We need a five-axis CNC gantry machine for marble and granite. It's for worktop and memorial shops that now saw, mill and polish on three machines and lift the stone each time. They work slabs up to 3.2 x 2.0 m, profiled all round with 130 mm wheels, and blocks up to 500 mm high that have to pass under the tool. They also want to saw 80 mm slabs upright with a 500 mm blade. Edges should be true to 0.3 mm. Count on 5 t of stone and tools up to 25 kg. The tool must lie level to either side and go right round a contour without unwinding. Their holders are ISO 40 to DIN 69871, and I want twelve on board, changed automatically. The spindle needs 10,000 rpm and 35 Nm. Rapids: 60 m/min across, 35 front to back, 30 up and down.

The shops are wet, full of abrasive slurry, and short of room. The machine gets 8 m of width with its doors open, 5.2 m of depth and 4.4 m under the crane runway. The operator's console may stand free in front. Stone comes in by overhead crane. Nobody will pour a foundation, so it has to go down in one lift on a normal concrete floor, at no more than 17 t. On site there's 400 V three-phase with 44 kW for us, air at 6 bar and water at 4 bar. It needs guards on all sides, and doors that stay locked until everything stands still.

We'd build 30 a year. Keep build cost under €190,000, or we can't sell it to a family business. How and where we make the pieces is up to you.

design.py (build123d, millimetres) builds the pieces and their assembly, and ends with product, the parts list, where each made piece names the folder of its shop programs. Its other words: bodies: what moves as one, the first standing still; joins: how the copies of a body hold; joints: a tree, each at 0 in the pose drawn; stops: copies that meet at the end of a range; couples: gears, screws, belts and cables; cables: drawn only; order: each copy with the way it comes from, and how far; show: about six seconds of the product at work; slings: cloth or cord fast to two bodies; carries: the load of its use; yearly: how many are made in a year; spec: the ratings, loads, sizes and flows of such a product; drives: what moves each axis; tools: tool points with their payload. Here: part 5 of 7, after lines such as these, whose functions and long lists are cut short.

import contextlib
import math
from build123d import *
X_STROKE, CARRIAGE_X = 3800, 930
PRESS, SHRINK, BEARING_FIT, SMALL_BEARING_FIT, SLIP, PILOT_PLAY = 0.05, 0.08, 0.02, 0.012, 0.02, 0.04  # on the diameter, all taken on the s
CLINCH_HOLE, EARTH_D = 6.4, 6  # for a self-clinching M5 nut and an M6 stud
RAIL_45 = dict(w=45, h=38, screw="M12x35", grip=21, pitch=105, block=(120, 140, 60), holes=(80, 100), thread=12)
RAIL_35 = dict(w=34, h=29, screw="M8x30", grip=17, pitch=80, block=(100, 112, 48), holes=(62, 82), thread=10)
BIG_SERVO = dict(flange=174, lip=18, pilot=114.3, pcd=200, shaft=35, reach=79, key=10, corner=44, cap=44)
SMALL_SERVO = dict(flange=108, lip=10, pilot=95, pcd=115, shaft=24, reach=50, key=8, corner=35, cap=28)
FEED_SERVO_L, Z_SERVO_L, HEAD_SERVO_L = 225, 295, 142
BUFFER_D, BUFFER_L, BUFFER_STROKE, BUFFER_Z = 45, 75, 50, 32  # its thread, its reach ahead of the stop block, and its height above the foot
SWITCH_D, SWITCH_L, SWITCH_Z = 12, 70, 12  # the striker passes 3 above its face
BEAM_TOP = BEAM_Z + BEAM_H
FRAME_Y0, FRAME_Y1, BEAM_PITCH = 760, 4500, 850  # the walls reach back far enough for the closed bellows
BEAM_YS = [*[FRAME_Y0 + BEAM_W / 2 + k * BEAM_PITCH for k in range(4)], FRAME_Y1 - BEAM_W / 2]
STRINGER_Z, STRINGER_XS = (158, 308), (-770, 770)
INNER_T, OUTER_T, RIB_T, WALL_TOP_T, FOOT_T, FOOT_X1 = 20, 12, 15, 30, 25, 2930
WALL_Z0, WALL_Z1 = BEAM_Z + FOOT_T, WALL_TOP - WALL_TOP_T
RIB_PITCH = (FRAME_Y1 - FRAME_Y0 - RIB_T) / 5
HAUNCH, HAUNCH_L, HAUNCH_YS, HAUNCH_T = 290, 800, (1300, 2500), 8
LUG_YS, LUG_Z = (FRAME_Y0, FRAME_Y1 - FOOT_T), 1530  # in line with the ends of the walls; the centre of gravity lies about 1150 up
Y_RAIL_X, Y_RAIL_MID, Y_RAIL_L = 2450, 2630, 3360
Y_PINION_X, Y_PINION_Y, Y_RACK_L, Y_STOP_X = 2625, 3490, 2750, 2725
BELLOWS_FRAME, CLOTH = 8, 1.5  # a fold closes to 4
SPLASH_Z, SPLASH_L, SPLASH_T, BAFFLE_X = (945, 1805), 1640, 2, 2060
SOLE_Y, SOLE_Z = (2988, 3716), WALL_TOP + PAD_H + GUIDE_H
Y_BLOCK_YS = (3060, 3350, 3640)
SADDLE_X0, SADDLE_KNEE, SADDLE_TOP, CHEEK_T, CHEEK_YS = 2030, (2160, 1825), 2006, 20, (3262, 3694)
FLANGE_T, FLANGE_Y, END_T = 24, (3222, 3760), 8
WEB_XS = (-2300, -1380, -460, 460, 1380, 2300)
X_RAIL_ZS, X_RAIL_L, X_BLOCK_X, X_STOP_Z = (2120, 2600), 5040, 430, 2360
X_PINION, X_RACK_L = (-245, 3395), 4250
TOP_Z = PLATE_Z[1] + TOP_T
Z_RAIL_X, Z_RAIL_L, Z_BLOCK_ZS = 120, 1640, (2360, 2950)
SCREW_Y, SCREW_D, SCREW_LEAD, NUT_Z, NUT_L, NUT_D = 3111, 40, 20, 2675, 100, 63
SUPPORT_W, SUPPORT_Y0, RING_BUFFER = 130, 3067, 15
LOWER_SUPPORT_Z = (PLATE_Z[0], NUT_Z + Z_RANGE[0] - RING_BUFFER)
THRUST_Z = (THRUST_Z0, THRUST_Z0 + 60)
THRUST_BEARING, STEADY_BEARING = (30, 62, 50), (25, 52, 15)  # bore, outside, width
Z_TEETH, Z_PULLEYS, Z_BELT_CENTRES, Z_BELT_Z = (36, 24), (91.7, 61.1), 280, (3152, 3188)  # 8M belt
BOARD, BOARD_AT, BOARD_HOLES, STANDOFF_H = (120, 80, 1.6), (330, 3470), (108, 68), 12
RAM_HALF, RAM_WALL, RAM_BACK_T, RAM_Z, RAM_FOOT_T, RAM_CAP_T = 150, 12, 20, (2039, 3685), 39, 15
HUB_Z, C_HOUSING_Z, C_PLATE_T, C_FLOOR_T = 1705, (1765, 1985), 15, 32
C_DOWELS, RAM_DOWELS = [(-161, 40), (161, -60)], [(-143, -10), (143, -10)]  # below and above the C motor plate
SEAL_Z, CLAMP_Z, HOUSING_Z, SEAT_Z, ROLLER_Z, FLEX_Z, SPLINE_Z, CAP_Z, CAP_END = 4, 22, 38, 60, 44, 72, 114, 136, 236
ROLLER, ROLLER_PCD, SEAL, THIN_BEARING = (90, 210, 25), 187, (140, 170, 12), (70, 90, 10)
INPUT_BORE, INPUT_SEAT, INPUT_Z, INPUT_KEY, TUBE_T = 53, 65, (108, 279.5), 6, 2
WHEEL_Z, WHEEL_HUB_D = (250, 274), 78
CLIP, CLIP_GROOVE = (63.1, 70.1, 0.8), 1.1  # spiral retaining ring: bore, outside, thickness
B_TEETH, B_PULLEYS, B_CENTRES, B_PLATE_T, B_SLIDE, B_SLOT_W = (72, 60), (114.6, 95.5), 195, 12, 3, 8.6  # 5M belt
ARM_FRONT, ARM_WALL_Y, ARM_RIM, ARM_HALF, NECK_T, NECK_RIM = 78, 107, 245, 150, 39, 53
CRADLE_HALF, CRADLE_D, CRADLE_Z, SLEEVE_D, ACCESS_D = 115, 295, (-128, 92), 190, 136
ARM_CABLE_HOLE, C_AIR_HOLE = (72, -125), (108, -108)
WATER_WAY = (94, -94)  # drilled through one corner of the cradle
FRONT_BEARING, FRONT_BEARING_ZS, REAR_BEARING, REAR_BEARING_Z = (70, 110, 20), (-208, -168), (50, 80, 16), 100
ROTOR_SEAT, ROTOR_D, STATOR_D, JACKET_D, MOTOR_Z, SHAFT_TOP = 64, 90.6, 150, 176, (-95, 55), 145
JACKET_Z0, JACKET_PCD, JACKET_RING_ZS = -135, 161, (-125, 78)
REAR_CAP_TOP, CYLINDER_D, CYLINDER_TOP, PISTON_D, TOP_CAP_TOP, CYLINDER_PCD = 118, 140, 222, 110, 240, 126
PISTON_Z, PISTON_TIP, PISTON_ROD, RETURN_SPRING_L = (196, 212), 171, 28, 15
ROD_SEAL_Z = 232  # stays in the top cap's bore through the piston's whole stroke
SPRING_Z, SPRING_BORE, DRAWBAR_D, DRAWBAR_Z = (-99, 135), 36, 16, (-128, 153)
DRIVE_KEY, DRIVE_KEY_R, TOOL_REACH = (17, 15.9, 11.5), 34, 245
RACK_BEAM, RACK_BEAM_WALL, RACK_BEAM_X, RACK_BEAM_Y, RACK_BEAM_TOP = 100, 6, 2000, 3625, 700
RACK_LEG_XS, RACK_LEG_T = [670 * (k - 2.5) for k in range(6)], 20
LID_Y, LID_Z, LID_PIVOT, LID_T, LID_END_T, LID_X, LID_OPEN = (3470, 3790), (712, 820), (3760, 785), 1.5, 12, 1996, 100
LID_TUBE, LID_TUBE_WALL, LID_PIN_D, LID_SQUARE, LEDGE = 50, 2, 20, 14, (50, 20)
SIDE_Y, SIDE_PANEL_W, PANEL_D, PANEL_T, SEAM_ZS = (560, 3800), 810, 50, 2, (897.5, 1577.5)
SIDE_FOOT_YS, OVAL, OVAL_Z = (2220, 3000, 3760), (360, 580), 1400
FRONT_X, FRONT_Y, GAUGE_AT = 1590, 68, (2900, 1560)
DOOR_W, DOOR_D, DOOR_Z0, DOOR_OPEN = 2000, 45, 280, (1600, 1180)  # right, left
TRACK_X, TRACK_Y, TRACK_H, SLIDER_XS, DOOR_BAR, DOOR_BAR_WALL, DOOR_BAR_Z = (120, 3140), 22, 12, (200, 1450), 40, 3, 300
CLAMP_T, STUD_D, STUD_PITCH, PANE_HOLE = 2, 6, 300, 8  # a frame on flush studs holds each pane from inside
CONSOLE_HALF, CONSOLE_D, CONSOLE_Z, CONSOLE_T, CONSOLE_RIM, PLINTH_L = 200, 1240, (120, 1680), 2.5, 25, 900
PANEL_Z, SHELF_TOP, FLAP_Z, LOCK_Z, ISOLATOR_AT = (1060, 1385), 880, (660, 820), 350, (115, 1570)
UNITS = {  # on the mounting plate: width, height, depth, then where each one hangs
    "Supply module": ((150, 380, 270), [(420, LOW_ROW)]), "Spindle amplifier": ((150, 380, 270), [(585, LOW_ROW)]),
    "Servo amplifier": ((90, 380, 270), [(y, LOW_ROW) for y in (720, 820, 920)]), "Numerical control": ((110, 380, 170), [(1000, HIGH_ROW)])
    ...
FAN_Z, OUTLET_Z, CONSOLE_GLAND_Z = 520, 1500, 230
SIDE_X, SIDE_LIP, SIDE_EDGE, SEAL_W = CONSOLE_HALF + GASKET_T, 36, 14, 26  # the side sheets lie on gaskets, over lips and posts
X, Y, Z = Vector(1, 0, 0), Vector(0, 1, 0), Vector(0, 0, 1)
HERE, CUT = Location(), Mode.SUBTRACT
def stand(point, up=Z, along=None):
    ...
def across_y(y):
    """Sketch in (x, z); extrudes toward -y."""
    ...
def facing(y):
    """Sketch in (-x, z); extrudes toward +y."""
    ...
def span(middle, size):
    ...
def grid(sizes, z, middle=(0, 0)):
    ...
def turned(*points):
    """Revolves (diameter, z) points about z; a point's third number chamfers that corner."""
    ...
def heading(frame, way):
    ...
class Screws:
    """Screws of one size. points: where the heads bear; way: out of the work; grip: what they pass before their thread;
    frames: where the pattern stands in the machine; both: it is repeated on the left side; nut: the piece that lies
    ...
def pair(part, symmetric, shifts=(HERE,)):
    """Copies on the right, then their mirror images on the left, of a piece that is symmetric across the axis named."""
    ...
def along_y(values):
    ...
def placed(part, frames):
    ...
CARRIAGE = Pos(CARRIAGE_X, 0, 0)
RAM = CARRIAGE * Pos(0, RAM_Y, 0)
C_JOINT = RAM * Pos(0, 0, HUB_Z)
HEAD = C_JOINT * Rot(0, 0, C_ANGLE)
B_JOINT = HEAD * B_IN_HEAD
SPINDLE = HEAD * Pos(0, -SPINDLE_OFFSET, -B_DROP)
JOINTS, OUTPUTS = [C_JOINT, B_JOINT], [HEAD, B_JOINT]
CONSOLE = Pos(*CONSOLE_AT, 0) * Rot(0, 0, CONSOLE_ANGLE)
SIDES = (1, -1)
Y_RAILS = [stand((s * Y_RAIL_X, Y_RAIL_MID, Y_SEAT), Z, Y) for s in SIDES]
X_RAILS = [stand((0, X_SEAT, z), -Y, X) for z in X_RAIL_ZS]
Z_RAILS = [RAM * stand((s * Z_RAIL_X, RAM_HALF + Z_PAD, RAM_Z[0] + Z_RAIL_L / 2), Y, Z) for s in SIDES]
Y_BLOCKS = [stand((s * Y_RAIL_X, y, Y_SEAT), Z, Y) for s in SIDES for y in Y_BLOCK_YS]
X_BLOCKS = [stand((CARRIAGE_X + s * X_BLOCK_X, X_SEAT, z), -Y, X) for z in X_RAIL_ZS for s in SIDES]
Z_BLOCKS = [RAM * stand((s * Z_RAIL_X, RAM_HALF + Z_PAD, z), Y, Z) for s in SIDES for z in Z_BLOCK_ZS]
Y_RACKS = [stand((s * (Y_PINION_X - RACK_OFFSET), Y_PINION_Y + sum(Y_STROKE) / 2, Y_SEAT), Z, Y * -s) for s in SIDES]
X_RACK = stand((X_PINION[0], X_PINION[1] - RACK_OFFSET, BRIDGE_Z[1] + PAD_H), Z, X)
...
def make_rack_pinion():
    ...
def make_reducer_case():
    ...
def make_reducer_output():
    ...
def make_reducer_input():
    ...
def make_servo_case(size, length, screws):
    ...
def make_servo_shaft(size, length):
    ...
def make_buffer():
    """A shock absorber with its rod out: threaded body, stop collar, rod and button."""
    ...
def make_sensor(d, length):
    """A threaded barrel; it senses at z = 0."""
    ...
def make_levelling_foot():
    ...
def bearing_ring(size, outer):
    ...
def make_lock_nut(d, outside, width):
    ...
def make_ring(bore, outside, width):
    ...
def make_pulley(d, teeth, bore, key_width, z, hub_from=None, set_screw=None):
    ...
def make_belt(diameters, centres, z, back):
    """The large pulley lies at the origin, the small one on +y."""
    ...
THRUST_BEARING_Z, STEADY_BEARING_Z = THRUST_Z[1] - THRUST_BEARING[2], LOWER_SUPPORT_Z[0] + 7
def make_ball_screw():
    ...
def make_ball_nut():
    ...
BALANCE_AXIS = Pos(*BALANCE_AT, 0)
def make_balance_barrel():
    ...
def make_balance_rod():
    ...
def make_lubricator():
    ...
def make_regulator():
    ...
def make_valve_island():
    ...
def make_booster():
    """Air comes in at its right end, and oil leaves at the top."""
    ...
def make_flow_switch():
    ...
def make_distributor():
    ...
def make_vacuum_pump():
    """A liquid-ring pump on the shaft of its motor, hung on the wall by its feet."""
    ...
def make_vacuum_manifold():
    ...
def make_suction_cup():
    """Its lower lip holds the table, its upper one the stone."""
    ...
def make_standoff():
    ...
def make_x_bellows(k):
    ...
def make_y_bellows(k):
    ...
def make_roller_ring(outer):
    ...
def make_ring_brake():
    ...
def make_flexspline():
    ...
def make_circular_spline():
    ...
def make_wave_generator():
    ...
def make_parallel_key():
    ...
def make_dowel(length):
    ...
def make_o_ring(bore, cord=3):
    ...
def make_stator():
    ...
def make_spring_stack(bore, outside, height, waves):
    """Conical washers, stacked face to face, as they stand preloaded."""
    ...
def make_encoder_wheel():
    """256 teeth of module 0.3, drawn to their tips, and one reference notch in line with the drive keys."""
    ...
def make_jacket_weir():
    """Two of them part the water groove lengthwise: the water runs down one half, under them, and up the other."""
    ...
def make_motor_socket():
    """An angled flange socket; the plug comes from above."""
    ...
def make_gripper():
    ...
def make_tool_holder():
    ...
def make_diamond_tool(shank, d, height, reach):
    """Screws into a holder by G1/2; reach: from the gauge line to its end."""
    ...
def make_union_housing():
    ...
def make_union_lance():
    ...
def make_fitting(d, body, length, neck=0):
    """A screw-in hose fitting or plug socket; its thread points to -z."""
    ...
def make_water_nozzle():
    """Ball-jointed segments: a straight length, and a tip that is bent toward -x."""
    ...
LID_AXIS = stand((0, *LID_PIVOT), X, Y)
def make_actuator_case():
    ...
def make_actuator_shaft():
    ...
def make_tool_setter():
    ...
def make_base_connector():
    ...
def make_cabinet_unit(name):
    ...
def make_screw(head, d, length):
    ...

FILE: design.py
def make_stud(length):
    with BuildPart() as stud:
        turned((0, 0), (STUD_D, 0), (STUD_D, length, 0.6), (0, length))
    return stud.part


def make_clinch_nut():
    with BuildPart() as nut:
        turned((5, -0.9), (CLINCH_HOLE, -0.9), (CLINCH_HOLE, 0), (8.7, 0), (8.7, 2), (5, 2))
    return nut.part


def make_grommet():
    """Its body is squeezed by 1 all round in its hole."""
    with BuildPart() as grommet:
        turned((10, -3), (30, -3, 1), (30, 0), (24, 0), (24, 12, 1.5), (10, 12))
    return grommet.part


def make_nut(d, flats, height, sides=6):
    with BuildPart() as nut:
        with BuildSketch():
            RegularPolygon(flats / 2, sides, major_radius=False, rotation=45 * (sides == 4))
            Circle(d / 2, mode=CUT)
        extrude(amount=height)
    return nut.part


def screws(piece):
    head, size = piece.rsplit(" M", 1)
    return placed(make_screw(head, *(int(n) for n in size.split("x"))), Screws.seats[piece])


# ======== Order of assembly, bodies and joins ========

ORDER, BODY_OF, JOINS = [[]], {}, []


def copies(piece, first=1, last=None):
    return [f"{piece}-{k}" for k in range(first, (last or first) + 1)]


def batch(piece, size, k):
    """The copies that go into the k-th of several like units."""
    return copies(piece, size * (k - 1) + 1, size * k)


def listed(names):
    return [names] if isinstance(names, str) else names


def rides_on(body, names):
    BODY_OF.update(dict.fromkeys(listed(names), body))


def join(how, names, partners):
    JOINS.extend([a, b, how] for a in listed(names) for b in listed(partners))


def put(body, names, way=Z, travel=300, **joins):
    """A step of the order; a keyword such as weld= names what the copies are joined to."""
    rides_on(body, names)
    path = {"path": [list(move) for move in way]} if isinstance(way, list) else {"from": list(way), "travel": travel}
    ORDER[-1].append({"put": listed(names), **path})
    for how, partners in joins.items():
        join(how, names, partners)


def put_unit(fixed, moving, way=Z, travel=300):
    """The two parts of a bought unit, each given as (body, names)."""
    put(fixed[0], listed(fixed[1]) + listed(moving[1]), way, travel)
    rides_on(*moving)


def lay(body, names, how="wound"):
    rides_on(body, names)
    ORDER[-1].append({"put": listed(names), "in_place": how})


def screw(body, *patterns, unit=None, beyond=10):
    """Lays the washers, drives the screws, then their nuts, one direction at a time; unit: only those of that copy of the pattern."""
    for pattern in patterns:
        part = slice(None) if unit is None else slice((unit - 1) * len(pattern.points), unit * len(pattern.points))
        for items, travel in ((pattern.washers[part], 20), (pattern.copies[part], pattern.length + beyond), ([] if pattern.sheet else pattern.nuts[part], 20)):
            ways = {}
            for name, out in items:
                ways.setdefault(tuple(round(c, 4) for c in out), []).append(name)
            for way, names in ways.items():
                put(body, names, way, travel)


def clinch_nuts(body, sheet, *patterns):
    for pattern in patterns:
        put(body, [name for name, _ in pattern.nuts], pattern.nuts[0][1], 10, press=sheet)


def earth(k, sheet):
    out = heading(EARTH_STUDS[k - 1], Z)
    put("frame", f"Earth stud-{k}", -out, 20, press=sheet)
    put("frame", f"Earth nut-{k}", out, 20)


@contextlib.contextmanager
def bench(name, way=Z, travel=300):
    """What is built aside and then put in as one."""
    ORDER.append([])
    yield
    steps = ORDER.pop()
    ORDER[0].append({"group": name, "steps": steps})
    ORDER[-1].append({"put": ["@" + name], "from": list(way), "travel": travel})


BEAMS, PANS = ["Front beam-1", *copies("Cross beam", 1, 3), "Rear beam-1"], [*copies("Drain pan", 1, 3), "Rear pan-1"]
HANDS = list(zip((1, 2), SIDES, ("right", "left")))


def fit_stops(body, numbers):
    for k in numbers:
        put(body, f"Buffer-{k}", heading(STOPS[k - 1], X), 130)
        put(body, f"Overtravel switch-{k}", heading(STOPS[k - 1], Z), 80)


def build_frame():
    with bench("base"):
        put("frame", BEAMS)
        for k in (1, 2):
            put("frame", f"Gutter-{k}", -Z, weld=BEAMS)
            put("frame", f"Gutter end-{k}", -Y, weld=f"Gutter-{k}")
        for k in range(1, 5):
            put("frame", batch("Foot pad", 2, k), -Z, weld=BEAMS[k - 1])
        put("frame", copies("Levelling foot", len(FEET) + 1, len(FEET) + len(TABLE_FEET)), -Z, 100)
    for k, pan in enumerate(PANS, 1):
        put("frame", pan, weld=BEAMS[k - 1:k + 1])
        put("frame", f"Table pad-{k}", weld=BEAMS[k - 1])
    for k in range(1, 4):
        put("frame", batch("Stringer", 2, k), weld=BEAMS[k - 1:k + 1])
    for k, side, hand in HANDS:
        foot, inner, outer, top = (f"Wall {plate}-{k}" for plate in ("foot", "inner plate", "outer plate", "top"))
        webs = batch("Wall rib", 4, k) + batch("Wall end", 2, k)
        with bench(f"{hand} wall", X * side, 700):
            put("frame", foot)
            put("frame", batch("Levelling foot", 6, k), -Z, 80)
            put("frame", batch("Foot nut", 6, k), Z, 50)
            put("frame", inner, weld=foot)
            put("frame", webs, X * side, 600, weld=[foot, inner])
            put("frame", outer, Z, 1700, weld=[foot, *webs])
            put("frame", top, weld=[inner, outer, *webs])
            put("frame", [f"Y rail pad-{k}", f"Y rack pad-{k}", *batch("Stop block", 2, k)], weld=top)
        join("weld", BEAMS, [foot, inner])
        join("weld", PANS, inner)
        put("frame", batch("Haunch gusset", 4, k), weld=inner)
        put("frame", batch("Lifting lug", len(LUG_YS), k), X * side, weld=outer)
        for j in (2 * k - 1, 2 * k):
            put("frame", f"Haunch plate-{j}", (Z - X * side).normalized(), weld=batch("Haunch gusset", 2, j))
    put("frame", copies("Rack leg", 1, 6), weld=BEAMS[3])
    put("frame", "Rack beam-1", weld=copies("Rack leg", 1, 6))
    put("frame", [*copies("Rack end", 1, 2), "Fork ledge-1"], weld="Rack beam-1")
    screw("frame", EARTH_SCREW)
    put("frame", "Earth nut-4", X, 20)
    put("frame", [*copies("Y rail", 1, 2), *copies("Y rack", 1, 2)])
    screw("frame", Y_RAIL_SCREWS, Y_RACK_SCREWS)
    for k in (3, 2, 1):
        put("bridge", [f"Guide block 45-{k}", f"Guide block 45-{k + 3}"], [Y * (Y_RAIL_MID - Y_RAIL_L / 2 - 80 - Y_BLOCK_YS[k - 1]), Z * 300])
    fit_stops("frame", range(1, 5))
    for name in copies("Table slab", 1, len(SLABS)):
        put("frame", name)
    put("frame", "Tool setter-1")
    put("frame", "Vacuum pump-1", -X)
    put("frame", "Vacuum manifold-1", X)
    screw("frame", SLAB_SCREWS, SETTER_SCREWS, PUMP_SCREWS, MANIFOLD_SCREWS)
    put("frame", copies("Suction cup", 1, len(CUPS)), rests="Table slab-1")


def build_tool_rack():
    put("frame", copies("Tool fork", 1, len(FORKS)))
    screw("frame", FORK_SCREWS)
    for k, (pocket, tool) in enumerate(zip(STORED_IN, STORED_TOOLS), 2):
        put("frame", f"Tool holder-{k}", -Y, 200, snap=f"Tool fork-{pocket + 1}")
        put("frame", tool, [Z * -25, Y * -400])
    with bench("lid"):
        put("lid", "Rack lid-1")
        put("lid", "Lid tube-1", -Z, 120, weld="Rack lid-1")
        put("lid", ["Lid lever-1", "Lid arm-1"], -Z, 120, weld=["Rack lid-1", "Lid tube-1"])
    for k, side, _ in HANDS:
        put("frame", f"Lid bush-{k}", X * side, 30, press=f"Rack end-{k}")
    put_unit(("frame", "Lid actuator-1"), ("lid", "Actuator shaft-1"), X, 60)
    put("lid", "Lid pin-1", -X, 60)
    screw("frame", ACTUATOR_SCREWS)
    screw("lid", LID_SET_SCREWS)


def fit_feed_drive(k, body, name):
    with bench(f"{name} drive", Z, 700):
        put(body, f"Drive plate-{k}")
        gearbox = "X reducer-1" if name == "X" else f"Y reducer-{k}"
        put_unit((body, gearbox), (f"{name} pinion", [f"Reducer output-{k}", f"Reducer input-{k}"]), Z, 150)
        screw(body, REDUCER_SCREWS, unit=k)
        put(f"{name} pinion", f"Rack pinion-{k}", -Z, 50, press=f"Reducer output-{k}")
        put_unit((body, f"Feed servo-{k}"), (f"{name} motor", f"Feed servo shaft-{k}"), Z, 100)
        screw(body, FEED_SERVO_SCREWS, unit=k)
        screw(f"{name} motor", COUPLING_SET_SCREWS, unit=k, beyond=60)
    rides_on(f"{name} motor", f"Reducer input-{k}")
    screw(body, DRIVE_SCREWS, unit=k)


def build_bridge():
    for k, _, hand in HANDS:
        sole, cheeks = f"Saddle sole-{k}", batch("Saddle cheek", 2, k)
        with bench(f"{hand} saddle"):
            put("bridge", sole)
            put("bridge", cheeks, weld=sole)
            put("bridge", batch("Saddle end", 2, k), -Z, 150, weld=sole)
            put("bridge", f"Saddle top-{k}", weld=cheeks)
            put("bridge", [f"Striker-{k}", *["Chain bracket-1"] * (k == 1)], -Z, 100, weld=sole)
    put("bridge", copies("Grease distributor", 1, 2), Z, 100)
    screw("bridge", Y_BLOCK_SCREWS, DISTRIBUTOR_SCREWS)
    for k, _, hand in HANDS:
        fit_feed_drive(k, "bridge", f"{hand} Y")
    front, back, bottom, top = (f"Bridge {plate}-1" for plate in ("front", "back", "bottom", "top"))
    with bench("beam", Z, 400):
        put("bridge", bottom)
        put("bridge", copies("Bridge web", 1, len(WEB_XS)), Z, 700, weld=bottom)
        for plate, way in ((front, -Y), (back, Y)):
            put("bridge", plate, way, weld=[bottom, *copies("Bridge web", 1, len(WEB_XS))])
        put("bridge", top, weld=[front, back])
        put("bridge", copies("Bridge foot", 1, 2), -Z, weld=[front, back, bottom])
        for k, side, _ in HANDS:
            put("bridge", f"Bridge end-{k}", X * side, weld=[front, back, top, bottom])
        put("bridge", [*copies("X rail pad", 1, 2), *copies("Stop block", 5, 6)], -Y, weld=front)
        put("bridge", "X rack pad-1", weld=top)
    screw("bridge", BRIDGE_BOLTS)
    put("bridge", copies("X rail", 1, 2), -Y)
    put("bridge", ["X rack-1", "X chain tray-1"])
    screw("bridge", X_RAIL_SCREWS, X_RACK_SCREWS, X_TRAY_SCREWS)
    for k, side in zip((8, 7), SIDES[::-1]):
        put("carriage", [f"Guide block 45-{k}", f"Guide block 45-{k + 2}"], [X * (X_RAIL_L / 2 + 80 - CARRIAGE_X - side * X_BLOCK_X), Y * -300])
    fit_stops("bridge", (5, 6))


def fit_bearing(name, k, fixed, moving, way, travel=100):
    put_unit((fixed, f"{name} outer ring-{k}"), (moving, f"{name} inner ring-{k}"), way, travel)


def build_ram():
    back, front, sides = "Ram back-1", "Ram front-1", copies("Ram side", 1, 2)
    put("ram", back)
    put("ram", sides, -Y, weld=back)
    put("ram", front, -Y, weld=sides)
    put("ram", "Ram foot-1", -Z, weld=[back, front, *sides])
    put("ram", "Ram cap-1", Z, weld=[back, front, *sides])
    put("ram", copies("Z rail pad", 1, 2), Y, weld=back)
    put("ram", copies("Z rail", 1, 2), Y)
    screw("ram", Z_RAIL_SCREWS)
    for k in (2, 1):
        put("carriage", [f"Guide block 35-{k}", f"Guide block 35-{k + 2}"], -Z, Z_BLOCK_ZS[k - 1] - RAM_Z[0] + 150)
    with bench("ram cover", -Y, 400):
        put("ram", "Ram cover-1")
        clinch_nuts("ram", "Ram cover-1", HATCH_SCREWS)
    put("ram", "Ram cover side-1", X, weld="Ram cover-1")
    put("ram", "Chain duct-1", X, weld="Ram cover side-1")
    put("ram", "Ram hatch-1", -Y)
    screw("ram", *COVER_SCREWS, HATCH_SCREWS)


def build_ball_screw():
    put_unit(("Z screw", "Ball screw-1"), ("ram", "Ball nut-1"))
    put("ram", "Nut block-1", Z, 600)
    screw("ram", NUT_SCREWS)
    put("carriage", "Ring buffer-1", -Z, 100, glue="Steady block-1")
    put("carriage", "Ring buffer-2", Z, 200, glue="Thrust block-1")
    put("carriage", "Steady block-1", -Z, 60)
    put("carriage", "Thrust block-1", Z, 200)
    fit_bearing("Steady bearing", 1, "carriage", "Z screw", -Z)
    fit_bearing("Thrust bearing", 1, "carriage", "Z screw", Z, 200)
    join("press", "Ball screw-1", ["Steady bearing inner ring-1", "Thrust bearing inner ring-1"])
    join("press", "Steady block-1", "Steady bearing outer ring-1")
    put("Z screw", "Lock nut M30-1", Z, 100)
    put("carriage", "Retainer-1", Z, 100)
    screw("carriage", RETAINER_SCREWS)
    put("Z screw", "Z screw pulley-1", Z, 60, press="Ball screw-1")


def build_carriage():
    plate, shelf, sides, deck = "Carriage plate-1", "Carriage shelf-1", copies("Carriage side", 1, 2), "Carriage deck-1"
    with bench("carriage and ram", -Y, 700):
        build_ram()
        with bench("ball screw", Y):
            build_ball_screw()
        screw("ram", NUT_BLOCK_SCREWS)
        put_unit(("carriage", "Balance cylinder-1"), ("ram", "Balance rod-1"), Y)
        screw("ram", ROD_SCREW)
        with bench("carriage", Y, 400):
            put("carriage", plate)
            put("carriage", [shelf, "Striker-3"], Y, weld=plate)
            put("carriage", sides, Y, 450, weld=[plate, shelf])
            put("carriage", deck, weld=[plate, *sides])
            put("carriage", copies("Carriage cheek", 1, 2), -Y, 450, weld=[plate, shelf])
            put("carriage", "Hose duct-1", -Y, weld=plate)
            put("carriage", ["Lubricator-1", "Air regulator-1"], -Y)
            screw("carriage", LUBRICATOR_SCREWS, REGULATOR_SCREWS)
        screw("carriage", Z_BLOCK_SCREWS, THRUST_SCREWS, STEADY_SCREWS, BALANCE_SCREWS)
    screw("carriage", X_BLOCK_SCREWS)
    fit_feed_drive(3, "carriage", "X")
    with bench("Z drive", Z, 400):
        put("carriage", "Z motor plate-1")
        put_unit(("carriage", "Z servo-1"), ("Z motor", "Z servo shaft-1"), -Z, 100)
        screw("carriage", Z_SERVO_SCREWS)
        put("Z motor", "Z motor pulley-1", Z, 60)
        screw("Z motor", Z_PULLEY_SET_SCREW)
    screw("carriage", Z_PLATE_SCREWS)
    lay("carriage", "Z belt-1")
    put("carriage", [*copies("Standoff", 1, 4), "Valve island-1", "Booster-1", "Flow switch-1"])
    put("carriage", "Valve board-1")
    screw("carriage", BOARD_SCREWS, VALVE_SCREWS, BOOSTER_SCREWS, FLOW_SWITCH_SCREWS)
    with bench("hood", Z, 700):
        put("carriage", "Hood-1")
        put("carriage", "Hood left end-1", -X, weld="Hood-1")
        put("carriage", "Hood right end-1", X, weld="Hood-1")
        put("carriage", "Service box-1", -Y, weld="Hood right end-1")
        put("carriage", "Service box front-1", -Y, weld="Service box-1")
    put("carriage", "Tower cover-1", Y)
    put("carriage", "Drip tray-1", -Z, 100)
    screw("carriage", *HOOD_SCREWS, TOWER_SCREWS, DRIP_SCREWS)


def fit_cartridge(k, axis, fixed, output):
    """k: 1 for C, 2 for B."""
    inward, shaft = heading(JOINTS[k - 1], Z), f"{axis} input"
    with bench(f"{axis} cartridge", -inward):
        put(output, f"Hub-{k}")
        fit_bearing("Crossed roller", k, fixed, output, inward)
        screw(output, INNER_RING_SCREWS, unit=k)
        put(output, f"Flexspline-{k}", inward, 100)
        screw(output, FLEX_SCREWS, unit=k)
        put(fixed, f"Joint housing-{k}", inward, 150)
        screw(fixed, OUTER_RING_SCREWS, unit=k)
        put(fixed, f"Circular spline-{k}", inward, 50)
        with bench(f"{axis} input shaft", inward, 50):
            put(shaft, f"Input shaft-{k}")
            put(shaft, f"Parallel key-{2 * k - 1}", heading(JOINTS[k - 1], X), 20, press=f"Input shaft-{k}")  # keys are tapped into N9 seats, drawn size on size
            put(shaft, f"Wave generator-{k}", -inward, 50, press=f"Input shaft-{k}")
            lay(shaft, f"Spiral ring-{2 * k - 1}")
            fit_bearing("Thin bearing", 2 * k - 1, fixed, shaft, inward, 160)
        put(fixed, f"Joint cap-{k}", inward, 160)
        screw(fixed, SPLINE_SCREWS, unit=k)
        fit_bearing("Thin bearing", 2 * k, fixed, shaft, inward)
        join("press", batch("Thin bearing inner ring", 2, k), f"Input shaft-{k}")
        join("press", batch("Thin bearing outer ring", 2, k), f"Joint cap-{k}")  # the balls hold each ring against its shoulder
        put(shaft, f"Parallel key-{2 * k}", heading(JOINTS[k - 1], X), 20, press=f"Input shaft-{k}")
        put(fixed, f"Ring brake-{k}", -inward, 60)
        put(fixed, f"Seal ring-{k}", -inward, 60)
        put(fixed, f"Shaft seal-{k}", -inward, 40, press=f"Seal ring-{k}")
    screw(fixed, RING_SCREWS, unit=k)


def build_spindle():
    shaft = "Spindle shaft-1"
    put("spindle", shaft)
    fit_bearing("Nose bearing", 1, "cradle", "spindle", Z, 400)
    put("spindle", "Inner spacer-1", Z, 400)
    put("cradle", "Outer spacer-1", Z, 400)
    fit_bearing("Nose bearing", 2, "cradle", "spindle", Z, 400)
    put("spindle", "Lock nut M70-1", Z, 400)
    put("spindle", "Spindle rotor-1", Z, 300, press=shaft)
    put("cradle", "Nose housing-1", Z, 400)
    with bench("stator", Z, 350):
        put("cradle", "Cooling jacket-1")
        put("cradle", "Spindle stator-1", press="Cooling jacket-1")
        lay("cradle", copies("Jacket O-ring", 1, 2), "opened")
        for name, frame in zip(copies("Jacket weir", 1, 2), WEIRS):
            put("cradle", name, heading(frame, X), 20, glue="Cooling jacket-1")
        put("cradle", "Spindle sleeve-1", -Z)
    screw("cradle", JACKET_SCREWS, beyond=50)
    put("cradle", "Nose cap-1", -Z, 50)
    screw("cradle", NOSE_CAP_SCREWS)
    fit_bearing("Rear bearing", 1, "cradle", "spindle", Z)
    put("cradle", "Rear cap-1", Z, 100, press="Rear bearing outer ring-1")  # the rollers slide in this ring as the shaft grows warm
    screw("cradle", REAR_CAP_SCREWS)
    join("press", [*copies("Nose bearing inner ring", 1, 2), "Rear bearing inner ring-1"], shaft)
    put("spindle", "Encoder wheel-1", Z, 60)
    put("spindle", "Lock nut M50-1", Z, 60)
    put("spindle", "Drawbar-1", -Z, 400)
    put("spindle", "Gripper-1", -Z, 150)
    put("spindle", "Disc spring stack-1")
    put("spindle", "Drawbar nut-1", Z, 60)
    put("spindle", "Union lance-1", Z, 60)
    put("spindle", copies("Drive key", 1, 2), -Z, 40)
    screw("spindle", KEY_SCREWS)
    put("cradle", "Release cylinder-1", Z, 200)
    put("cradle", "Return spring-1", Z, 120)
    with bench("piston", Z, 150):
        put("cradle", "Release piston-1")
        lay("cradle", ["Piston O-ring-1", "Rod O-ring-1"], "opened")
    with bench("top cap", Z, 80):
        put("cradle", "Top cap-1")
        lay("cradle", "Piston O-ring-2", "opened")
    put("cradle", "Rotary union-1", Z, 60)
    put("cradle", ["Oil fitting-1", *copies("Coolant fitting", 1, 2)], Z, 50)
    screw("cradle", CYLINDER_SCREWS, UNION_SCREWS)
    for name, sensor in zip(copies("Spindle sensor", 1, 2), SENSORS):
        put("cradle", name, heading(SPINDLE * sensor, Z), 55)

def build_head():
    with bench("C unit", -Z, 300):
        put("ram", "C housing-1")
        fit_cartridge(1, "C", "ram", "head")
        put("C input", "C wheel-1", Z, 80, press="Input shaft-1")
        lay("C input", "Spiral ring-2")
        put("head", "Cable tube-1", Z, 320, glue="Hub-1")
        put("ram", copies("Dowel 8x28", 1, 2), Z, 30, press="C housing-1")
        with bench("C drive", Z, 100):
            put("ram", "C motor plate-1")
            put("ram", copies("Dowel 8x28", 3, 4), Z, 30, press="C motor plate-1")
            with bench("C motor with pinion", Z, 80):
                put_unit(("ram", "Head servo-1"), ("C motor", "Head servo shaft-1"))
                put("C motor", "C pinion-1", -Z, 50)
                screw("C motor", PINION_SET_SCREW)
            screw("ram", C_SERVO_SCREWS)
    screw("ram", HEAD_BOLTS, beyond=120)
    put("head", "Dowel 8x20-1", -Z, 30, press="Hub-1")
    put("head", "Head arm-1", -Z, 60)
    screw("head", NECK_SCREWS)
    fit_cartridge(2, "B", "head", "cradle")
    back = heading(HEAD, Y)
    with bench("B drive", back, 250):
        put("head", "B motor plate-1")
        put_unit(("head", "Head servo-2"), ("B motor", "Head servo shaft-2"), -back, 80)
        put("head", copies("Square nut", 1, 4), -back, 150)
        screw("head", B_SERVO_SCREWS)
        put("B motor", "B motor pulley-1", back, 60)
        screw("B motor", B_PULLEY_SET_SCREW, beyond=20)
    screw("head", B_PLATE_SCREWS)
    put("B input", "B pulley-1", back, 60, press="Input shaft-2")
    lay("B input", "Spiral ring-4")
    put("head", "Grommet-1", -back, 30, press="Head arm-1")
    lay("head", "B belt-1")
    put("head", "Arm cover-1", back, 100)
    screw("head", ARM_COVER_SCREWS)
    put("cradle", "Dowel 8x70-1", -back, 30, press="Hub-2")
    put("cradle", "Cradle spacer-1", -back, 100)
    put("cradle", "Cradle-1", -back, 100)
    screw("cradle", CRADLE_SCREWS)
    put("cradle", "Access cap-1", -back, 40)
    with bench("spindle", -Z, 450):
        build_spindle()
    screw("cradle", ACCESS_SCREWS)
    screw("cradle", FLANGE_SCREWS, beyond=160)
    put("cradle", "Encoder head-1", heading(SPINDLE * ENCODER_HEAD, Z), 55)
    put("cradle", "Motor socket-1", heading(SPINDLE, X), 30)
    put("cradle", "Cradle cover-1", heading(SPINDLE, -X), 30)
    put("cradle", [name for name, _ in SOCKET_SCREWS.copies], [heading(SPINDLE, X) * 120, heading(SPINDLE, -Y) * 600])
    screw("cradle", CRADLE_COVER_SCREWS)
    put("cradle", "Air fitting-1", heading(SPINDLE, -X), 30)
    put("cradle", "Hose fitting M12-1", Z, 30)
    put("cradle", "Water nozzle-1", -Z, 30)
    put("spindle", "Tool holder-1", -Z, 120, snap="Gripper-1")  # the fingers close on its stud as the springs draw them up
    put("spindle", "Finger bit-1", -Z, 40)


X_CLOTHS = ["Folding bellows X left-1", "Folding bellows X right-1"]
Y_CLOTHS = [f"Folding bellows Y {end}-{k}" for k in (1, 2) for end in ("front", "rear")]


def fit_covers():
    bodies = ("frame", "bridge", "bridge", "frame")
    for k, cloth in enumerate(Y_CLOTHS):
        with bench(f"Y bellows {k + 1}", Z, 150):
            put("frame", cloth)
            for j, way in ((2 * k, -Y), (2 * k + 1, Y)):
                put(bodies[j % 4], f"Y bellows frame-{j + 1}", way, 30, glue=cloth)
    for body, pattern in zip(bodies, Y_FRAME_SCREWS):
        screw(body, pattern)
    for k, body in enumerate(("bridge", "carriage", "carriage", "bridge"), 1):
        put(body, f"X bellows frame-{k}", -Y, 450)
        screw(body, X_FRAME_SCREWS[k - 1])
    for k, cloth in enumerate(X_CLOTHS, 1):
        put("bridge", cloth, -Y, 450, glue=batch("X bellows frame", 2, k))
    for k, side, _ in HANDS:
        put("frame", batch("Splash panel", 2, k), [Z * 20, X * -side * 100])
        put("frame", f"Baffle-{k}", X * -side, 100)
    put("frame", ["Y chain tray-1", "Base connector-1"], X, 100)
    screw("frame", SPLASH_SCREWS, BAFFLE_SCREWS, Y_TRAY_SCREWS, INLET_SCREWS)


def glaze(body, shape, k, sheet):
    studs = PANE_STUDS[shape][k - 1]
    inward = studs.nuts[0][1]
    put(body, [name for name, _ in studs.copies], -inward, 30, press=sheet)
    put(body, f"{shape} gasket-{k}", inward, 60, glue=sheet)
    put(body, f"{shape} pane-{k}", inward, 60)
    put(body, f"{shape} clamp-{k}", inward, 60)
    put(body, [name for name, _ in studs.nuts], inward, 20)


def build_guards():
    with bench("tank", -Y, 700):
        put("frame", "Water tank-1")
        for k, side, _ in HANDS:
            put("frame", f"Tank outlet-{k}", X * side, 30, weld="Water tank-1")
    for k, _, hand in HANDS:
        put("frame", f"{hand.title()} sill-1", -Y)
    screw("frame", *TANK_SCREWS)
    for k, side, hand in HANDS:
        with bench(f"{hand} side rail", X * side):
            put("frame", f"Side rail-{k}")
            for web, sole in zip(batch("Foot web", len(SIDE_FOOT_YS), k), batch("Foot sole", len(SIDE_FOOT_YS), k)):
                put("frame", web, -Z, weld=f"Side rail-{k}")
                put("frame", sole, -Z, weld=web)
    for k in (1, 2, 3):
        with bench(f"leg {k}", -Y, 400):
            put("frame", f"Leg plate-{k}")
            put("frame", f"Leg-{k}", -Z, weld=f"Leg plate-{k}")
    screw("frame", LEG_SCREWS)
    for k, grating in enumerate(copies("Grating", 1, len(GRATINGS)), 1):
        with bench(f"grating {k}"):
            put("frame", grating, rests="Water tank-1")
            put("frame", batch("Grating end", 2, k), -Z, 160, weld=grating)
            put("frame", f"Grating spine-{k}", -Z, 160, weld=[grating, *batch("Grating end", 2, k)])
    for name in [*copies("Rear panel", 1, 4), "Right return-1", "Left return-1"]:
        put("frame", name, Y)
    with bench("rear window", Y):
        put("frame", "Rear window panel-1")
        glaze("frame", "Rear", 1, "Rear window panel-1")
    screw("frame", REAR_FEET, REAR_MIDDLE_FEET, REAR_SEAMS, REAR_WALL_SCREWS, RETURN_SCREWS)
    for k, (name, frame) in enumerate(zip(SIDE_PANEL_NAMES, SIDE_PANELS)):
        with bench(f"side panel {k + 1}", heading(frame, -Y)):
            put("frame", name)
            if k in GLAZED:
                glaze("frame", "Oval", GLAZED.index(k) + 1, name)
            if name == "Inlet panel-1":
                put("frame", "Supply box-1", -X)
                screw("frame", SUPPLY_BOX_SCREWS)
    put("frame", copies("Door track", 1, 2), Z, 60)
    screw("frame", TRACK_SCREWS)
    for k, side, hand in HANDS:
        for name, x in zip(batch("Door slider", 2, k), SLIDER_XS):
            put(f"{hand} door", name, X * side, TRACK_X[1] + 100 - x - DOOR_OPEN[k - 1])
    for k, side, hand in HANDS:
        body, leaf = f"{hand} door", f"{hand.title()} door-1"
        with bench(body, -Y):
            put(body, leaf)
            put(body, f"Door bar-{k}", Y, 60, weld=leaf)
            put(body, f"Door mullion-{k}", Y, 60, weld=[leaf, f"Door bar-{k}"])
            put(body, f"Door fin-{k}", weld=leaf)
            put(body, f"Door tag-{k}", Y, 20, glue=f"Door fin-{k}")
            put(body, f"Door edge-{k}", X * -side, 30, glue=leaf)
            glaze(body, "Inner", k, leaf)
            glaze(body, "Outer", k, leaf)
            put(body, ("Lever handle-1", "Bar handle-1")[k - 1], -Y, 60)
            screw(body, HANDLE_SCREWS[k - 1])
        put(body, [name for name, _ in SLIDER_SCREWS[k - 1].copies], [Z * 60, Y * 200, Z * 2000])
    for k, _, hand in HANDS:
        sheet, rails, posts = f"{hand.title()} front-1", [f"Front bottom rail-{k}", f"Front top rail-{k}"], batch("Front post", 2, k)
        with bench(f"{hand} front", Z, 1900):
            put("frame", sheet)
            put("frame", rails, Y, 80, weld=sheet)
            put("frame", posts, Y, 80, weld=[sheet, *rails])
            put("frame", f"Sill tie-{k}", Y, 80, weld=rails[0])
            put("frame", f"Tie plate-{k}", Y, 80, weld=f"Sill tie-{k}")
            glaze("frame", "Eye", k, sheet)
            if k == 1:
                put("frame", "Air gauge-1", -Y, 40)
                put("frame", "Panel nut-1", Y, 30)
        put_unit(("frame", f"Door interlock-{k}"), (f"{hand} lock", f"Lock bolt-{k}"), Z, 60)
    put("frame", copies("Door guide", 1, 2), Z, 60)
    put("frame", [name for name, _ in FRONT_SCREWS.copies], [Z * 75, Y * 200, Z * 2000])
    screw("frame", TIE_SCREWS, INTERLOCK_SCREWS, GUIDE_SCREWS)
    put("frame", copies("Corner panel", 1, 2), Z, 1900)
    screw("frame", SIDE_FEET, CORNER_FEET, POST_SCREWS)
    put("frame", [name for name, _ in SIDE_SEAMS.copies], -Y, 22)
    for k, side, _ in HANDS:
        put("frame", batch("Nut M6", len(SIDE_SEAMS.points), k), [Y * 100, X * -side * 50, Z * 2000])
    put("frame", copies("Corner guard", 1, 2), Y, 800)
    screw("frame", CORNER_GUARD_SEAM, CORNER_GUARD_SCREWS)


def build_console():
    right, back, shell, front = heading(CONSOLE, X), heading(CONSOLE, Y), "Console shell-1", "Console front-1"
    with bench("console"):
        put("frame", shell)
        put("frame", "Plinth-1", -Z, weld=shell)
        put("frame", "Plinth side-1", -Z, weld=[shell, "Plinth-1"])
        put("frame", front, -back, weld=shell)
        put("frame", "Console back-1", back, weld=shell)
        for k, end in enumerate((front, "Console back-1"), 1):
            put("frame", f"End post-{k}", -right, 60, weld=[shell, end])
        put("frame", "Flap pocket-1", back, 60, weld=front)
        clinch_nuts("frame", shell, CONSOLE_SIDE_SCREWS)
        clinch_nuts("frame", front, PANEL_SCREWS, SHELF_SCREWS, FLAP_SCREWS, ISOLATOR_SCREWS)
        clinch_nuts("frame", "Console back-1", VENT_SCREWS)
        earth(1, shell)
        put("frame", copies("Mounting boss", 1, 4), right, 450, weld=shell)
        put("frame", copies("Console foot", 1, 2), -Z, 40)
        put("frame", copies("Panel nut", 2, 3), Z, 40)
        put("frame", "Mounting plate-1", right, 450)
        screw("frame", MOUNT_SCREWS)
        put("frame", [c for name, (_, places) in UNITS.items() for c in copies(name, 1, len(places))], right, 450)
        screw("frame", *UNIT_SCREWS.values())
        put("frame", ["Filter fan-1", "Outlet filter-1", *copies("Cabinet gland", 1, 2)], back, 80)
        put("frame", copies("Gland nut", 1, 2), -back, 30)
        put("frame", "Operator panel-1", -back, 120)
        put("frame", ["Screen-1", "Keypad-1"], -back, 30, glue="Operator panel-1")
        put("frame", ["Emergency stop-1", *copies("Override knob", 1, 2)], -back, 40)
        put("frame", ["Main isolator-1", "Service flap-1", "Cam lock-1", "Keyboard gland-1"], -back, 120)
        put("frame", copies("Panel nut", 4, 5), back, 30)
        put("frame", "Keyboard shelf-1", -back)
        put("frame", "Mouse tray-1", -Z, 30, weld="Keyboard shelf-1")
        screw("frame", VENT_SCREWS, PANEL_SCREWS, ISOLATOR_SCREWS, FLAP_SCREWS, SHELF_SCREWS)
        put("frame", "Middle post-1", right, 60)
        for k in (1, 2):
            with bench(f"console side {k}", right):
                put("frame", f"Console side-{k}")
                put("frame", f"Side gasket-{k}", -right, 30, glue=f"Console side-{k}")
                earth(k + 1, f"Console side-{k}")
                put("frame", f"Cam lock-{k + 1}", right, 40)
                put("frame", f"Panel nut-{k + 5}", -right, 30)
        screw("frame", CONSOLE_SIDE_SCREWS, CONSOLE_POST_SCREWS)
    put("frame", "Keyboard-1", Z, 100, rests="Keyboard shelf-1")
    put("frame", "Mouse-1", Z, 100, rests="Mouse tray-1")
    with bench("pendant", -right, 100):
        put("frame", "Pendant-1")
        put("frame", "Magnet-1", right, 30, glue="Pendant-1", magnet=shell)


for stage in (build_frame, build_tool_rack, build_bridge, build_carriage, build_head, fit_covers, build_guards, build_console):
    stage()


def up(heights):
    return [Pos(0, 0, z) for z in heights]


def bearings(size, outer, frames):
    return placed(bearing_ring(size, outer), frames)


def glass(part, shape, depth):
    """Gaskets, panes and clamps lie on the inner side of their sheet."""
    return [frame * Location(across_y(depth[1]) if k == 0 else facing(depth[0])) * part for k, frame in enumerate(WINDOWS[shape][1])]


def on_console(point, way):
    return CONSOLE * stand(point, way)


NOSE_BEARINGS = [SPINDLE * z for z in up(FRONT_BEARING_ZS)]
THIN_BEARINGS = [joint * z for joint in JOINTS for z in up((CAP_Z + 4, CAP_END - THIN_BEARING[2]))]
SIDE_LOCKS = [side * stand((SIDE_X, 90 - CONSOLE_SIDE_L / 2, SHELF_TOP), X) for side in CONSOLE_SIDES]
LOCKS, KEYBOARD_GLAND = [on_console((0, 0, LOCK_Z), -Y), *SIDE_LOCKS], on_console((0, 0, SHELF_TOP + 25), -Y)
GAUGE = stand((GAUGE_AT[0], FRONT_Y, GAUGE_AT[1]), -Y)
GLANDS = [on_console((x, CONSOLE_D, CONSOLE_GLAND_Z), Y) for x in span(0, 160)]
BEHIND = Rot(180, 0, 0)
PANEL_NUTS = [GAUGE * Pos(0, 0, -PANEL_T) * BEHIND, *[CONSOLE * Pos(p) * Pos(0, 0, CONSOLE_T) for p in CASTOR_POINTS],
              *[stud * Pos(0, 0, -CONSOLE_T) * BEHIND for stud in (LOCKS[0], KEYBOARD_GLAND, *SIDE_LOCKS)]]
COOLANT_FITTINGS, NOZZLE = [SPINDLE * Pos(x, y, CRADLE_Z[1]) for x, y, _ in COOLANT_PORTS], SPINDLE * Pos(*WATER_WAY, CRADLE_Z[0]) * Rot(0, 0, -45)
SQUARE_NUTS = [HEAD_SERVOS[1] * Rot(0, 0, a) * Pos(SMALL_SERVO["pcd"] / 2, 0, SMALL_SERVO["lip"]) for a in range(45, 360, 90)]  # the motor's flanks keep them from turning
PENDANT = CONSOLE * stand((-CONSOLE_HALF, 420, 1150), -X, -Y)


def cabinet_units(name):
    return placed(make_cabinet_unit(name), [CONSOLE * Pos(0, y, z) for y, z in UNITS[name][1]])


if __name__ == "__main__":
    assembly = Compound(children=[
        make_x_bellows(0),  # Folding bellows X left-1
        make_x_bellows(1),  # Folding bellows X right-1
        *pair(make_y_bellows(0), "x"),  # Folding bellows Y front
        *pair(make_y_bellows(1), "x"),  # Folding bellows Y rear
        *placed(make_x_bellows_frame(), [Pos(x + min(way, 0) * BELLOWS_FRAME, 0, 0) for x, way in X_FRAME_FACES]),  # X bellows frame
        *pair(make_y_bellows_frame(), "x", along_y(y + min(way, 0) * BELLOWS_FRAME for y, way in Y_FRAME_FACES)),  # Y bellows frame

        Pos(0, BEAM_YS[0], 0) * make_front_beam(),  # Front beam-1
        *placed(make_cross_beam(), along_y(BEAM_YS[1:4])),  # Cross beam
        Pos(0, BEAM_YS[4], 0) * make_rear_beam(),  # Rear beam-1
        *placed(make_stringer(), [Pos(x, y, 0) for y in BEAM_YS[:3] for x in STRINGER_XS]),  # Stringer
        *placed(make_drain_pan(), along_y(BEAM_YS[:3])),  # Drain pan
        Pos(0, BEAM_YS[3], 0) * make_rear_pan(),  # Rear pan-1
        *pair(make_gutter(), "x"),  # Gutter
        *pair(make_gutter_end(), "x"),  # Gutter end
        *placed(make_foot_pad(), TABLE_FEET),  # Foot pad
        *placed(make_table_pad(), [Pos(0, y, BEAM_TOP) for y in BEAM_YS[:4]]),  # Table pad
        *placed(make_table_slab(), SLABS),  # Table slab
        *pair(make_wall_foot(), "z"),  # Wall foot
        *pair(make_wall_inner_plate(), "x"),  # Wall inner plate
        *pair(make_wall_outer_plate(), "x"),  # Wall outer plate
        *pair(make_wall_top(), "z"),  # Wall top
        *pair(make_wall_rib(), "x", along_y(k * RIB_PITCH for k in range(1, 5))),  # Wall rib
        *pair(make_wall_end(), "y", along_y([0, FRAME_Y1 - FRAME_Y0 - RIB_T])),  # Wall end
        *pair(make_haunch_gusset(), "y", along_y(y + step for y in HAUNCH_YS for step in (0, HAUNCH_L - HAUNCH_T))),  # Haunch gusset
        *pair(make_haunch_plate(), "y", along_y(HAUNCH_YS)),  # Haunch plate
        *pair(make_lifting_lug(), "y", along_y(LUG_YS)),  # Lifting lug
        *placed(make_levelling_foot(), FEET + TABLE_FEET),  # Levelling foot
        *placed(make_nut(24, 36, 21.5), [foot * Pos(0, 0, WALL_Z0) for foot in FEET]),  # Foot nut
        *placed(make_y_rail_pad(), Y_RAILS),  # Y rail pad
        *placed(make_y_rack_pad(), Y_RACKS),  # Y rack pad
        *placed(make_rail(RAIL_45, Y_RAIL_L, Y_RAIL_SCREWS), Y_RAILS),  # Y rail
        *placed(make_rack(Y_RACK_L, Y_RACK_SCREWS), Y_RACKS),  # Y rack
        *placed(make_guide_block(RAIL_45, Y_BLOCK_SCREWS), Y_BLOCKS + X_BLOCKS),  # Guide block 45
        *placed(make_stop_block(), STOPS),  # Stop block
        *placed(make_buffer(), [stop * stand((0, 0, BUFFER_Z), X) for stop in STOPS]),  # Buffer
        *placed(make_sensor(SWITCH_D, SWITCH_L), [switch * stand((0, 0, SWITCH_Z), -Z) for switch in SWITCHES]),  # Overtravel switch
        *placed(make_striker(), STRIKERS),  # Striker
        *pair(make_splash_panel(), "y", along_y([0, SPLASH_L])),  # Splash panel
        *pair(make_baffle(), "z"),  # Baffle
        make_y_chain_tray(),  # Y chain tray-1
        make_base_connector(),  # Base connector-1
        make_tool_setter(),  # Tool setter-1
        make_vacuum_pump(),  # Vacuum pump-1
        make_vacuum_manifold(),  # Vacuum manifold-1
        *placed(make_suction_cup(), CUPS),  # Suction cup

        *placed(make_rack_leg(), [Pos(x, 0, 0) for x in RACK_LEG_XS]),  # Rack leg
        make_rack_beam(),  # Rack beam-1
        make_fork_ledge(),  # Fork ledge-1
        *pair(make_rack_end(), "x"),  # Rack end
        *placed(make_tool_fork(), FORKS),  # Tool fork
        *placed(make_tool_holder(), HOLDERS),  # Tool holder
        HOLDERS[0] * make_diamond_tool(26, 40, 16, TOOL_REACH),  # Finger bit-1
        STORED[0] * make_diamond_tool(50, 500, 4, 140),  # Saw blade-1
        *placed(make_diamond_tool(30, 130, 50, 125), STORED[1::2]),  # Profile wheel
        *placed(make_diamond_tool(26, 40, 70, 150), STORED[2::2]),  # Core drill
        make_rack_lid(),  # Rack lid-1
        make_lid_tube(),  # Lid tube-1
        make_lid_lever(),  # Lid lever-1
        make_lid_arm(),  # Lid arm-1
        *placed(make_ring(LID_PIN_D, 24 + PRESS, LID_END_T), [LID_AXIS * z for z in up((RACK_BEAM_X, -RACK_BEAM_X - LID_END_T))]),  # Lid bush
        stand((LID_END_T - LID_X, *LID_PIVOT), -X) * make_lid_pin(),  # Lid pin-1
        make_actuator_case(),  # Lid actuator-1
        LID_AXIS * make_actuator_shaft(),  # Actuator shaft-1

        *pair(make_saddle_sole(), "z"),  # Saddle sole
        *pair(make_saddle_end(), "x", along_y([0, SOLE_Y[1] - SOLE_Y[0] + END_T])),  # Saddle end
        *pair(make_saddle_cheek(), "y", along_y(CHEEK_YS)),  # Saddle cheek
        *pair(make_saddle_top(), "z"),  # Saddle top
        make_chain_bracket(),  # Chain bracket-1
        *placed(make_distributor(), DISTRIBUTORS),  # Grease distributor
        *placed(make_drive_plate(), DRIVES),  # Drive plate
        *placed(make_reducer_case(), REDUCERS[:2]),  # Y reducer
        REDUCERS[2] * make_reducer_case(),  # X reducer-1
        *placed(make_reducer_output(), REDUCERS),  # Reducer output
        *placed(make_reducer_input(), REDUCERS),  # Reducer input
        *placed(make_rack_pinion(), REDUCERS),  # Rack pinion
        *placed(make_servo_case(BIG_SERVO, FEED_SERVO_L, FEED_SERVO_SCREWS), FEED_SERVOS),  # Feed servo
        *placed(make_servo_shaft(BIG_SERVO, FEED_SERVO_L), FEED_SERVOS),  # Feed servo shaft
        make_bridge_front(),  # Bridge front-1
        make_bridge_back(),  # Bridge back-1
        make_bridge_bottom(),  # Bridge bottom-1
        make_bridge_top(),  # Bridge top-1
        *placed(make_bridge_web(), [Pos(x, 0, 0) for x in WEB_XS]),  # Bridge web
        *pair(make_bridge_foot(), "z"),  # Bridge foot
        *pair(make_bridge_end(), "x"),  # Bridge end
        *placed(make_x_rail_pad(), X_RAILS),  # X rail pad
        X_RACK * make_x_rack_pad(),  # X rack pad-1
        *placed(make_rail(RAIL_45, X_RAIL_L, X_RAIL_SCREWS), X_RAILS),  # X rail
        X_RACK * make_rack(X_RACK_L, X_RACK_SCREWS),  # X rack-1
        make_x_chain_tray(),  # X chain tray-1

        CARRIAGE * make_carriage_plate(),  # Carriage plate-1
        CARRIAGE * make_carriage_shelf(),  # Carriage shelf-1
        *[CARRIAGE * side for side in pair(make_carriage_side(), "x")],  # Carriage side
        CARRIAGE * make_carriage_deck(),  # Carriage deck-1
        *[CARRIAGE * cheek for cheek in pair(make_carriage_cheek(), "x")],  # Carriage cheek
        CARRIAGE * make_hose_duct(),  # Hose duct-1
        CARRIAGE * make_tower_cover(),  # Tower cover-1
        CARRIAGE * make_drip_tray(),  # Drip tray-1
        CARRIAGE * make_hood(),  # Hood-1
        CARRIAGE * make_hood_left_end(),  # Hood left end-1
        CARRIAGE * make_hood_right_end(),  # Hood right end-1
        CARRIAGE * make_service_box(),  # Service box-1
        CARRIAGE * make_service_box_front(),  # Service box front-1
        CARRIAGE * make_lubricator(),  # Lubricator-1
        CARRIAGE * make_regulator(),  # Air regulator-1
        CARRIAGE * make_valve_island(),  # Valve island-1
        CARRIAGE * make_booster(),  # Booster-1
        CARRIAGE * make_flow_switch(),  # Flow switch-1

        *placed(make_standoff(), [CARRIAGE * Pos(p) for p in grid(BOARD_HOLES, TOP_Z, BOARD_AT)]),  # Standoff
        CARRIAGE * Pos(*BOARD_AT, TOP_Z + STANDOFF_H) * make_valve_board(),  # Valve board-1

        CARRIAGE * Z_MOTOR_PLATE * make_z_motor_plate(),  # Z motor plate-1
        Z_SERVO * make_servo_case(BIG_SERVO, Z_SERVO_L, Z_SERVO_SCREWS),  # Z servo-1
        Z_SERVO * make_servo_shaft(BIG_SERVO, Z_SERVO_L),  # Z servo shaft-1
        Z_MOTOR_PULLEY * make_pulley(Z_PULLEYS[1], Z_TEETH[1], BIG_SERVO["shaft"], BIG_SERVO["key"], Z_BELT_Z, set_screw=Z_PULLEY_SET_SCREW),  # Z motor pulley-1
        BALL_SCREW * make_pulley(Z_PULLEYS[0], Z_TEETH[0], STEADY_BEARING[0], 8, Z_BELT_Z),  # Z screw pulley-1
        BALL_SCREW * make_belt(Z_PULLEYS, Z_BELT_CENTRES, Z_BELT_Z, 2.6),  # Z belt-1
        BALL_SCREW * make_ball_screw(),  # Ball screw-1
        BALL_SCREW * make_ball_nut(),  # Ball nut-1
        BALL_SCREW * make_nut_block(),  # Nut block-1
        BALL_SCREW * make_thrust_block(),  # Thrust block-1
        BALL_SCREW * make_steady_block(),  # Steady block-1
        BALL_SCREW * make_retainer(),  # Retainer-1
        BALL_SCREW * Pos(0, 0, THRUST_Z[1]) * make_lock_nut(THRUST_BEARING[0], 45, 20),  # Lock nut M30-1
        *placed(make_ring(SCREW_D + 4, 62, RING_BUFFER), [BALL_SCREW * z for z in up((LOWER_SUPPORT_Z[1], THRUST_Z[0] - RING_BUFFER))]),  # Ring buffer
        *bearings(THRUST_BEARING, True, [BALL_SCREW * Pos(0, 0, THRUST_BEARING_Z)]),  # Thrust bearing outer ring
        *bearings(THRUST_BEARING, False, [BALL_SCREW * Pos(0, 0, THRUST_BEARING_Z)]),  # Thrust bearing inner ring
        *bearings(STEADY_BEARING, True, [BALL_SCREW * Pos(0, 0, STEADY_BEARING_Z)]),  # Steady bearing outer ring
        *bearings(STEADY_BEARING, False, [BALL_SCREW * Pos(0, 0, STEADY_BEARING_Z)]),  # Steady bearing inner ring
        CARRIAGE * BALANCE_AXIS * make_balance_barrel(),  # Balance cylinder-1
        CARRIAGE * BALANCE_AXIS * make_balance_rod(),  # Balance rod-1

        RAM * make_ram_back(),  # Ram back-1
        RAM * make_ram_front(),  # Ram front-1
        *[RAM * side for side in pair(make_ram_side(), "x")],  # Ram side
        RAM * make_ram_foot(),  # Ram foot-1
        RAM * make_ram_cap(),  # Ram cap-1
        RAM * make_ram_cover(),  # Ram cover-1
        RAM * make_ram_cover_side(),  # Ram cover side-1
        RAM * make_ram_hatch(),  # Ram hatch-1
        RAM * make_chain_duct(),  # Chain duct-1
        *placed(make_z_rail_pad(), Z_RAILS),  # Z rail pad
        *placed(make_rail(RAIL_35, Z_RAIL_L, Z_RAIL_SCREWS), Z_RAILS),  # Z rail
        *placed(make_guide_block(RAIL_35, Z_BLOCK_SCREWS), Z_BLOCKS),  # Guide block 35
        RAM * make_c_housing(),  # C housing-1
        RAM * make_c_motor_plate(),  # C motor plate-1
        *placed(make_dowel(28), [RAM * Pos(x, y, C_HOUSING_Z[1] - sunk) for points, sunk in ((C_DOWELS, 14), (RAM_DOWELS, 0)) for x, y in points]),  # Dowel 8x28
        *placed(make_servo_case(SMALL_SERVO, HEAD_SERVO_L, C_SERVO_SCREWS), HEAD_SERVO_CASES),  # Head servo
        *placed(make_servo_shaft(SMALL_SERVO, HEAD_SERVO_L), HEAD_SERVOS),  # Head servo shaft
        HEAD_SERVOS[0] * make_c_pinion(),  # C pinion-1
        C_JOINT * make_c_wheel(),  # C wheel-1
        HEAD * make_cable_tube(),  # Cable tube-1

        *placed(make_hub(), OUTPUTS),  # Hub
        *placed(make_joint_housing(), JOINTS),  # Joint housing
        *placed(make_joint_cap(), JOINTS),  # Joint cap
        *placed(make_seal_ring(), JOINTS),  # Seal ring
        *placed(make_input_shaft(), JOINTS),  # Input shaft
        *placed(make_ring(*SEAL), [joint * Pos(0, 0, SEAL_Z) for joint in JOINTS]),  # Shaft seal
        *placed(make_ring_brake(), JOINTS),  # Ring brake
        *placed(make_roller_ring(True), JOINTS),  # Crossed roller outer ring
        *placed(make_roller_ring(False), OUTPUTS),  # Crossed roller inner ring
        *placed(make_flexspline(), OUTPUTS),  # Flexspline
        *placed(make_circular_spline(), JOINTS),  # Circular spline
        *placed(make_wave_generator(), JOINTS),  # Wave generator
        *bearings(THIN_BEARING, True, THIN_BEARINGS),  # Thin bearing outer ring
        *bearings(THIN_BEARING, False, THIN_BEARINGS),  # Thin bearing inner ring
        *placed(make_parallel_key(), [joint * Pos(0, 0, sum(z) / 2) for joint in JOINTS for z in INPUT_KEYS]),  # Parallel key
        *placed(make_ring(*CLIP), [joint * z for joint in JOINTS for z in up((SPLINE_Z - CLIP[2], WHEEL_Z[1]))]),  # Spiral ring

        HEAD * make_head_arm(),  # Head arm-1
        HEAD * stand((ARM_CABLE_HOLE[0], ARM_FRONT, ARM_CABLE_HOLE[1]), Y) * make_grommet(),  # Grommet-1
        *placed(make_nut(8, 13, 6.5, 4), SQUARE_NUTS),  # Square nut
        HEAD * make_arm_cover(),  # Arm cover-1
        HEAD * Pos(HUB_DOWEL[0]) * Pos(0, 0, -10) * make_dowel(20),  # Dowel 8x20-1
        B_JOINT * make_b_motor_plate(),  # B motor plate-1
        B_JOINT * make_pulley(B_PULLEYS[0], B_TEETH[0], INPUT_SEAT, 6, WHEEL_Z, CAP_END),  # B pulley-1
        B_MOTOR_PULLEY * make_pulley(B_PULLEYS[1], B_TEETH[1], SMALL_SERVO["shaft"], SMALL_SERVO["key"], WHEEL_Z, set_screw=B_PULLEY_SET_SCREW),  # B motor pulley-1
        B_JOINT * Rot(0, 0, 180) * make_belt(B_PULLEYS, B_CENTRES, WHEEL_Z, 1.8),  # B belt-1
        B_JOINT * Pos(HUB_DOWEL[0]) * Pos(0, 0, -60) * make_dowel(70),  # Dowel 8x70-1
        B_JOINT * make_cradle_spacer(),  # Cradle spacer-1
        SPINDLE * make_cradle(),  # Cradle-1
        SPINDLE * make_cradle_cover(),  # Cradle cover-1
        SPINDLE * stand((0, -CRADLE_HALF - ACCESS_SCREWS.grip, 0), Y, X) * make_access_cap(),  # Access cap-1

        SPINDLE * make_spindle_shaft(),  # Spindle shaft-1
        *placed(make_drive_key(), [SPINDLE, SPINDLE * Rot(0, 0, 180)]),  # Drive key
        *bearings(FRONT_BEARING, True, NOSE_BEARINGS),  # Nose bearing outer ring
        *bearings(FRONT_BEARING, False, NOSE_BEARINGS),  # Nose bearing inner ring
        *bearings(REAR_BEARING, True, [SPINDLE * Pos(0, 0, REAR_BEARING_Z)]),  # Rear bearing outer ring
        *bearings(REAR_BEARING, False, [SPINDLE * Pos(0, 0, REAR_BEARING_Z)]),  # Rear bearing inner ring
        SPINDLE * make_inner_spacer(),  # Inner spacer-1
        SPINDLE * make_outer_spacer(),  # Outer spacer-1
        SPINDLE * Pos(0, 0, FRONT_TOP) * make_lock_nut(FRONT_BEARING[0], 88, 12),  # Lock nut M70-1
        SPINDLE * Pos(0, 0, WHEEL_TOP) * make_lock_nut(REAR_BEARING[0], 70, 14),  # Lock nut M50-1
        SPINDLE * Pos(0, 0, MOTOR_Z[0]) * make_ring(ROTOR_SEAT, ROTOR_D, MOTOR_Z[1] - MOTOR_Z[0]),  # Spindle rotor-1
        SPINDLE * make_stator(),  # Spindle stator-1
        SPINDLE * make_encoder_wheel(),  # Encoder wheel-1
        SPINDLE * make_nose_housing(),  # Nose housing-1
        SPINDLE * make_nose_cap(),  # Nose cap-1
        SPINDLE * make_spindle_sleeve(),  # Spindle sleeve-1
        SPINDLE * make_cooling_jacket(),  # Cooling jacket-1
        *placed(make_jacket_weir(), WEIRS),  # Jacket weir
        *placed(make_o_ring(JACKET_D - 5), [SPINDLE * z for z in up(JACKET_RING_ZS)]),  # Jacket O-ring
        SPINDLE * make_rear_cap(),  # Rear cap-1
        SPINDLE * make_drawbar(),  # Drawbar-1
        SPINDLE * make_drawbar_nut(),  # Drawbar nut-1
        SPINDLE * make_gripper(),  # Gripper-1
        SPINDLE * Pos(0, 0, SPRING_Z[0]) * make_spring_stack(DRAWBAR_D + 0.3, SPRING_BORE - 2, SPRING_Z[1] - SPRING_Z[0], 18),  # Disc spring stack-1
        SPINDLE * make_release_cylinder(),  # Release cylinder-1
        SPINDLE * Pos(0, 0, PISTON_Z[0] - RETURN_SPRING_L) * make_spring_stack(60, 80, RETURN_SPRING_L, 3),  # Return spring-1
        SPINDLE * make_release_piston(),  # Release piston-1
        *placed(make_o_ring(PISTON_D - 5), [SPINDLE * z for z in up((sum(PISTON_Z) / 2, CYLINDER_TOP - 5))]),  # Piston O-ring
        SPINDLE * Pos(0, 0, ROD_SEAL_Z) * make_o_ring(25),  # Rod O-ring-1
        SPINDLE * make_top_cap(),  # Top cap-1
        SPINDLE * make_union_housing(),  # Rotary union-1
        SPINDLE * make_union_lance(),  # Union lance-1
        *placed(make_sensor(8, 62), [SPINDLE * sensor for sensor in SENSORS]),  # Spindle sensor
        SPINDLE * ENCODER_HEAD * make_sensor(12, 56),  # Encoder head-1
        SPINDLE * make_motor_socket(),  # Motor socket-1
        *placed(make_fitting(8, 14, 21, REAR_CAP_TOP - CRADLE_Z[1] + 1), COOLANT_FITTINGS),  # Coolant fitting
        SPINDLE * Pos(*RELEASE_PORT, TOP_CAP_TOP) * make_fitting(8, 14, 22),  # Oil fitting-1
        SPINDLE * PURGE_PORT * make_fitting(8, 14, 20),  # Air fitting-1
        SPINDLE * Pos(*WATER_WAY, CRADLE_Z[1]) * make_fitting(12, 20, 28),  # Hose fitting M12-1
        NOZZLE * make_water_nozzle(),  # Water nozzle-1

        make_right_sill(),  # Right sill-1
        make_left_sill(),  # Left sill-1
        *placed(make_leg(), LEGS),  # Leg
        *placed(make_leg_plate(), LEGS),  # Leg plate
        *pair(make_side_rail(), "x"),  # Side rail
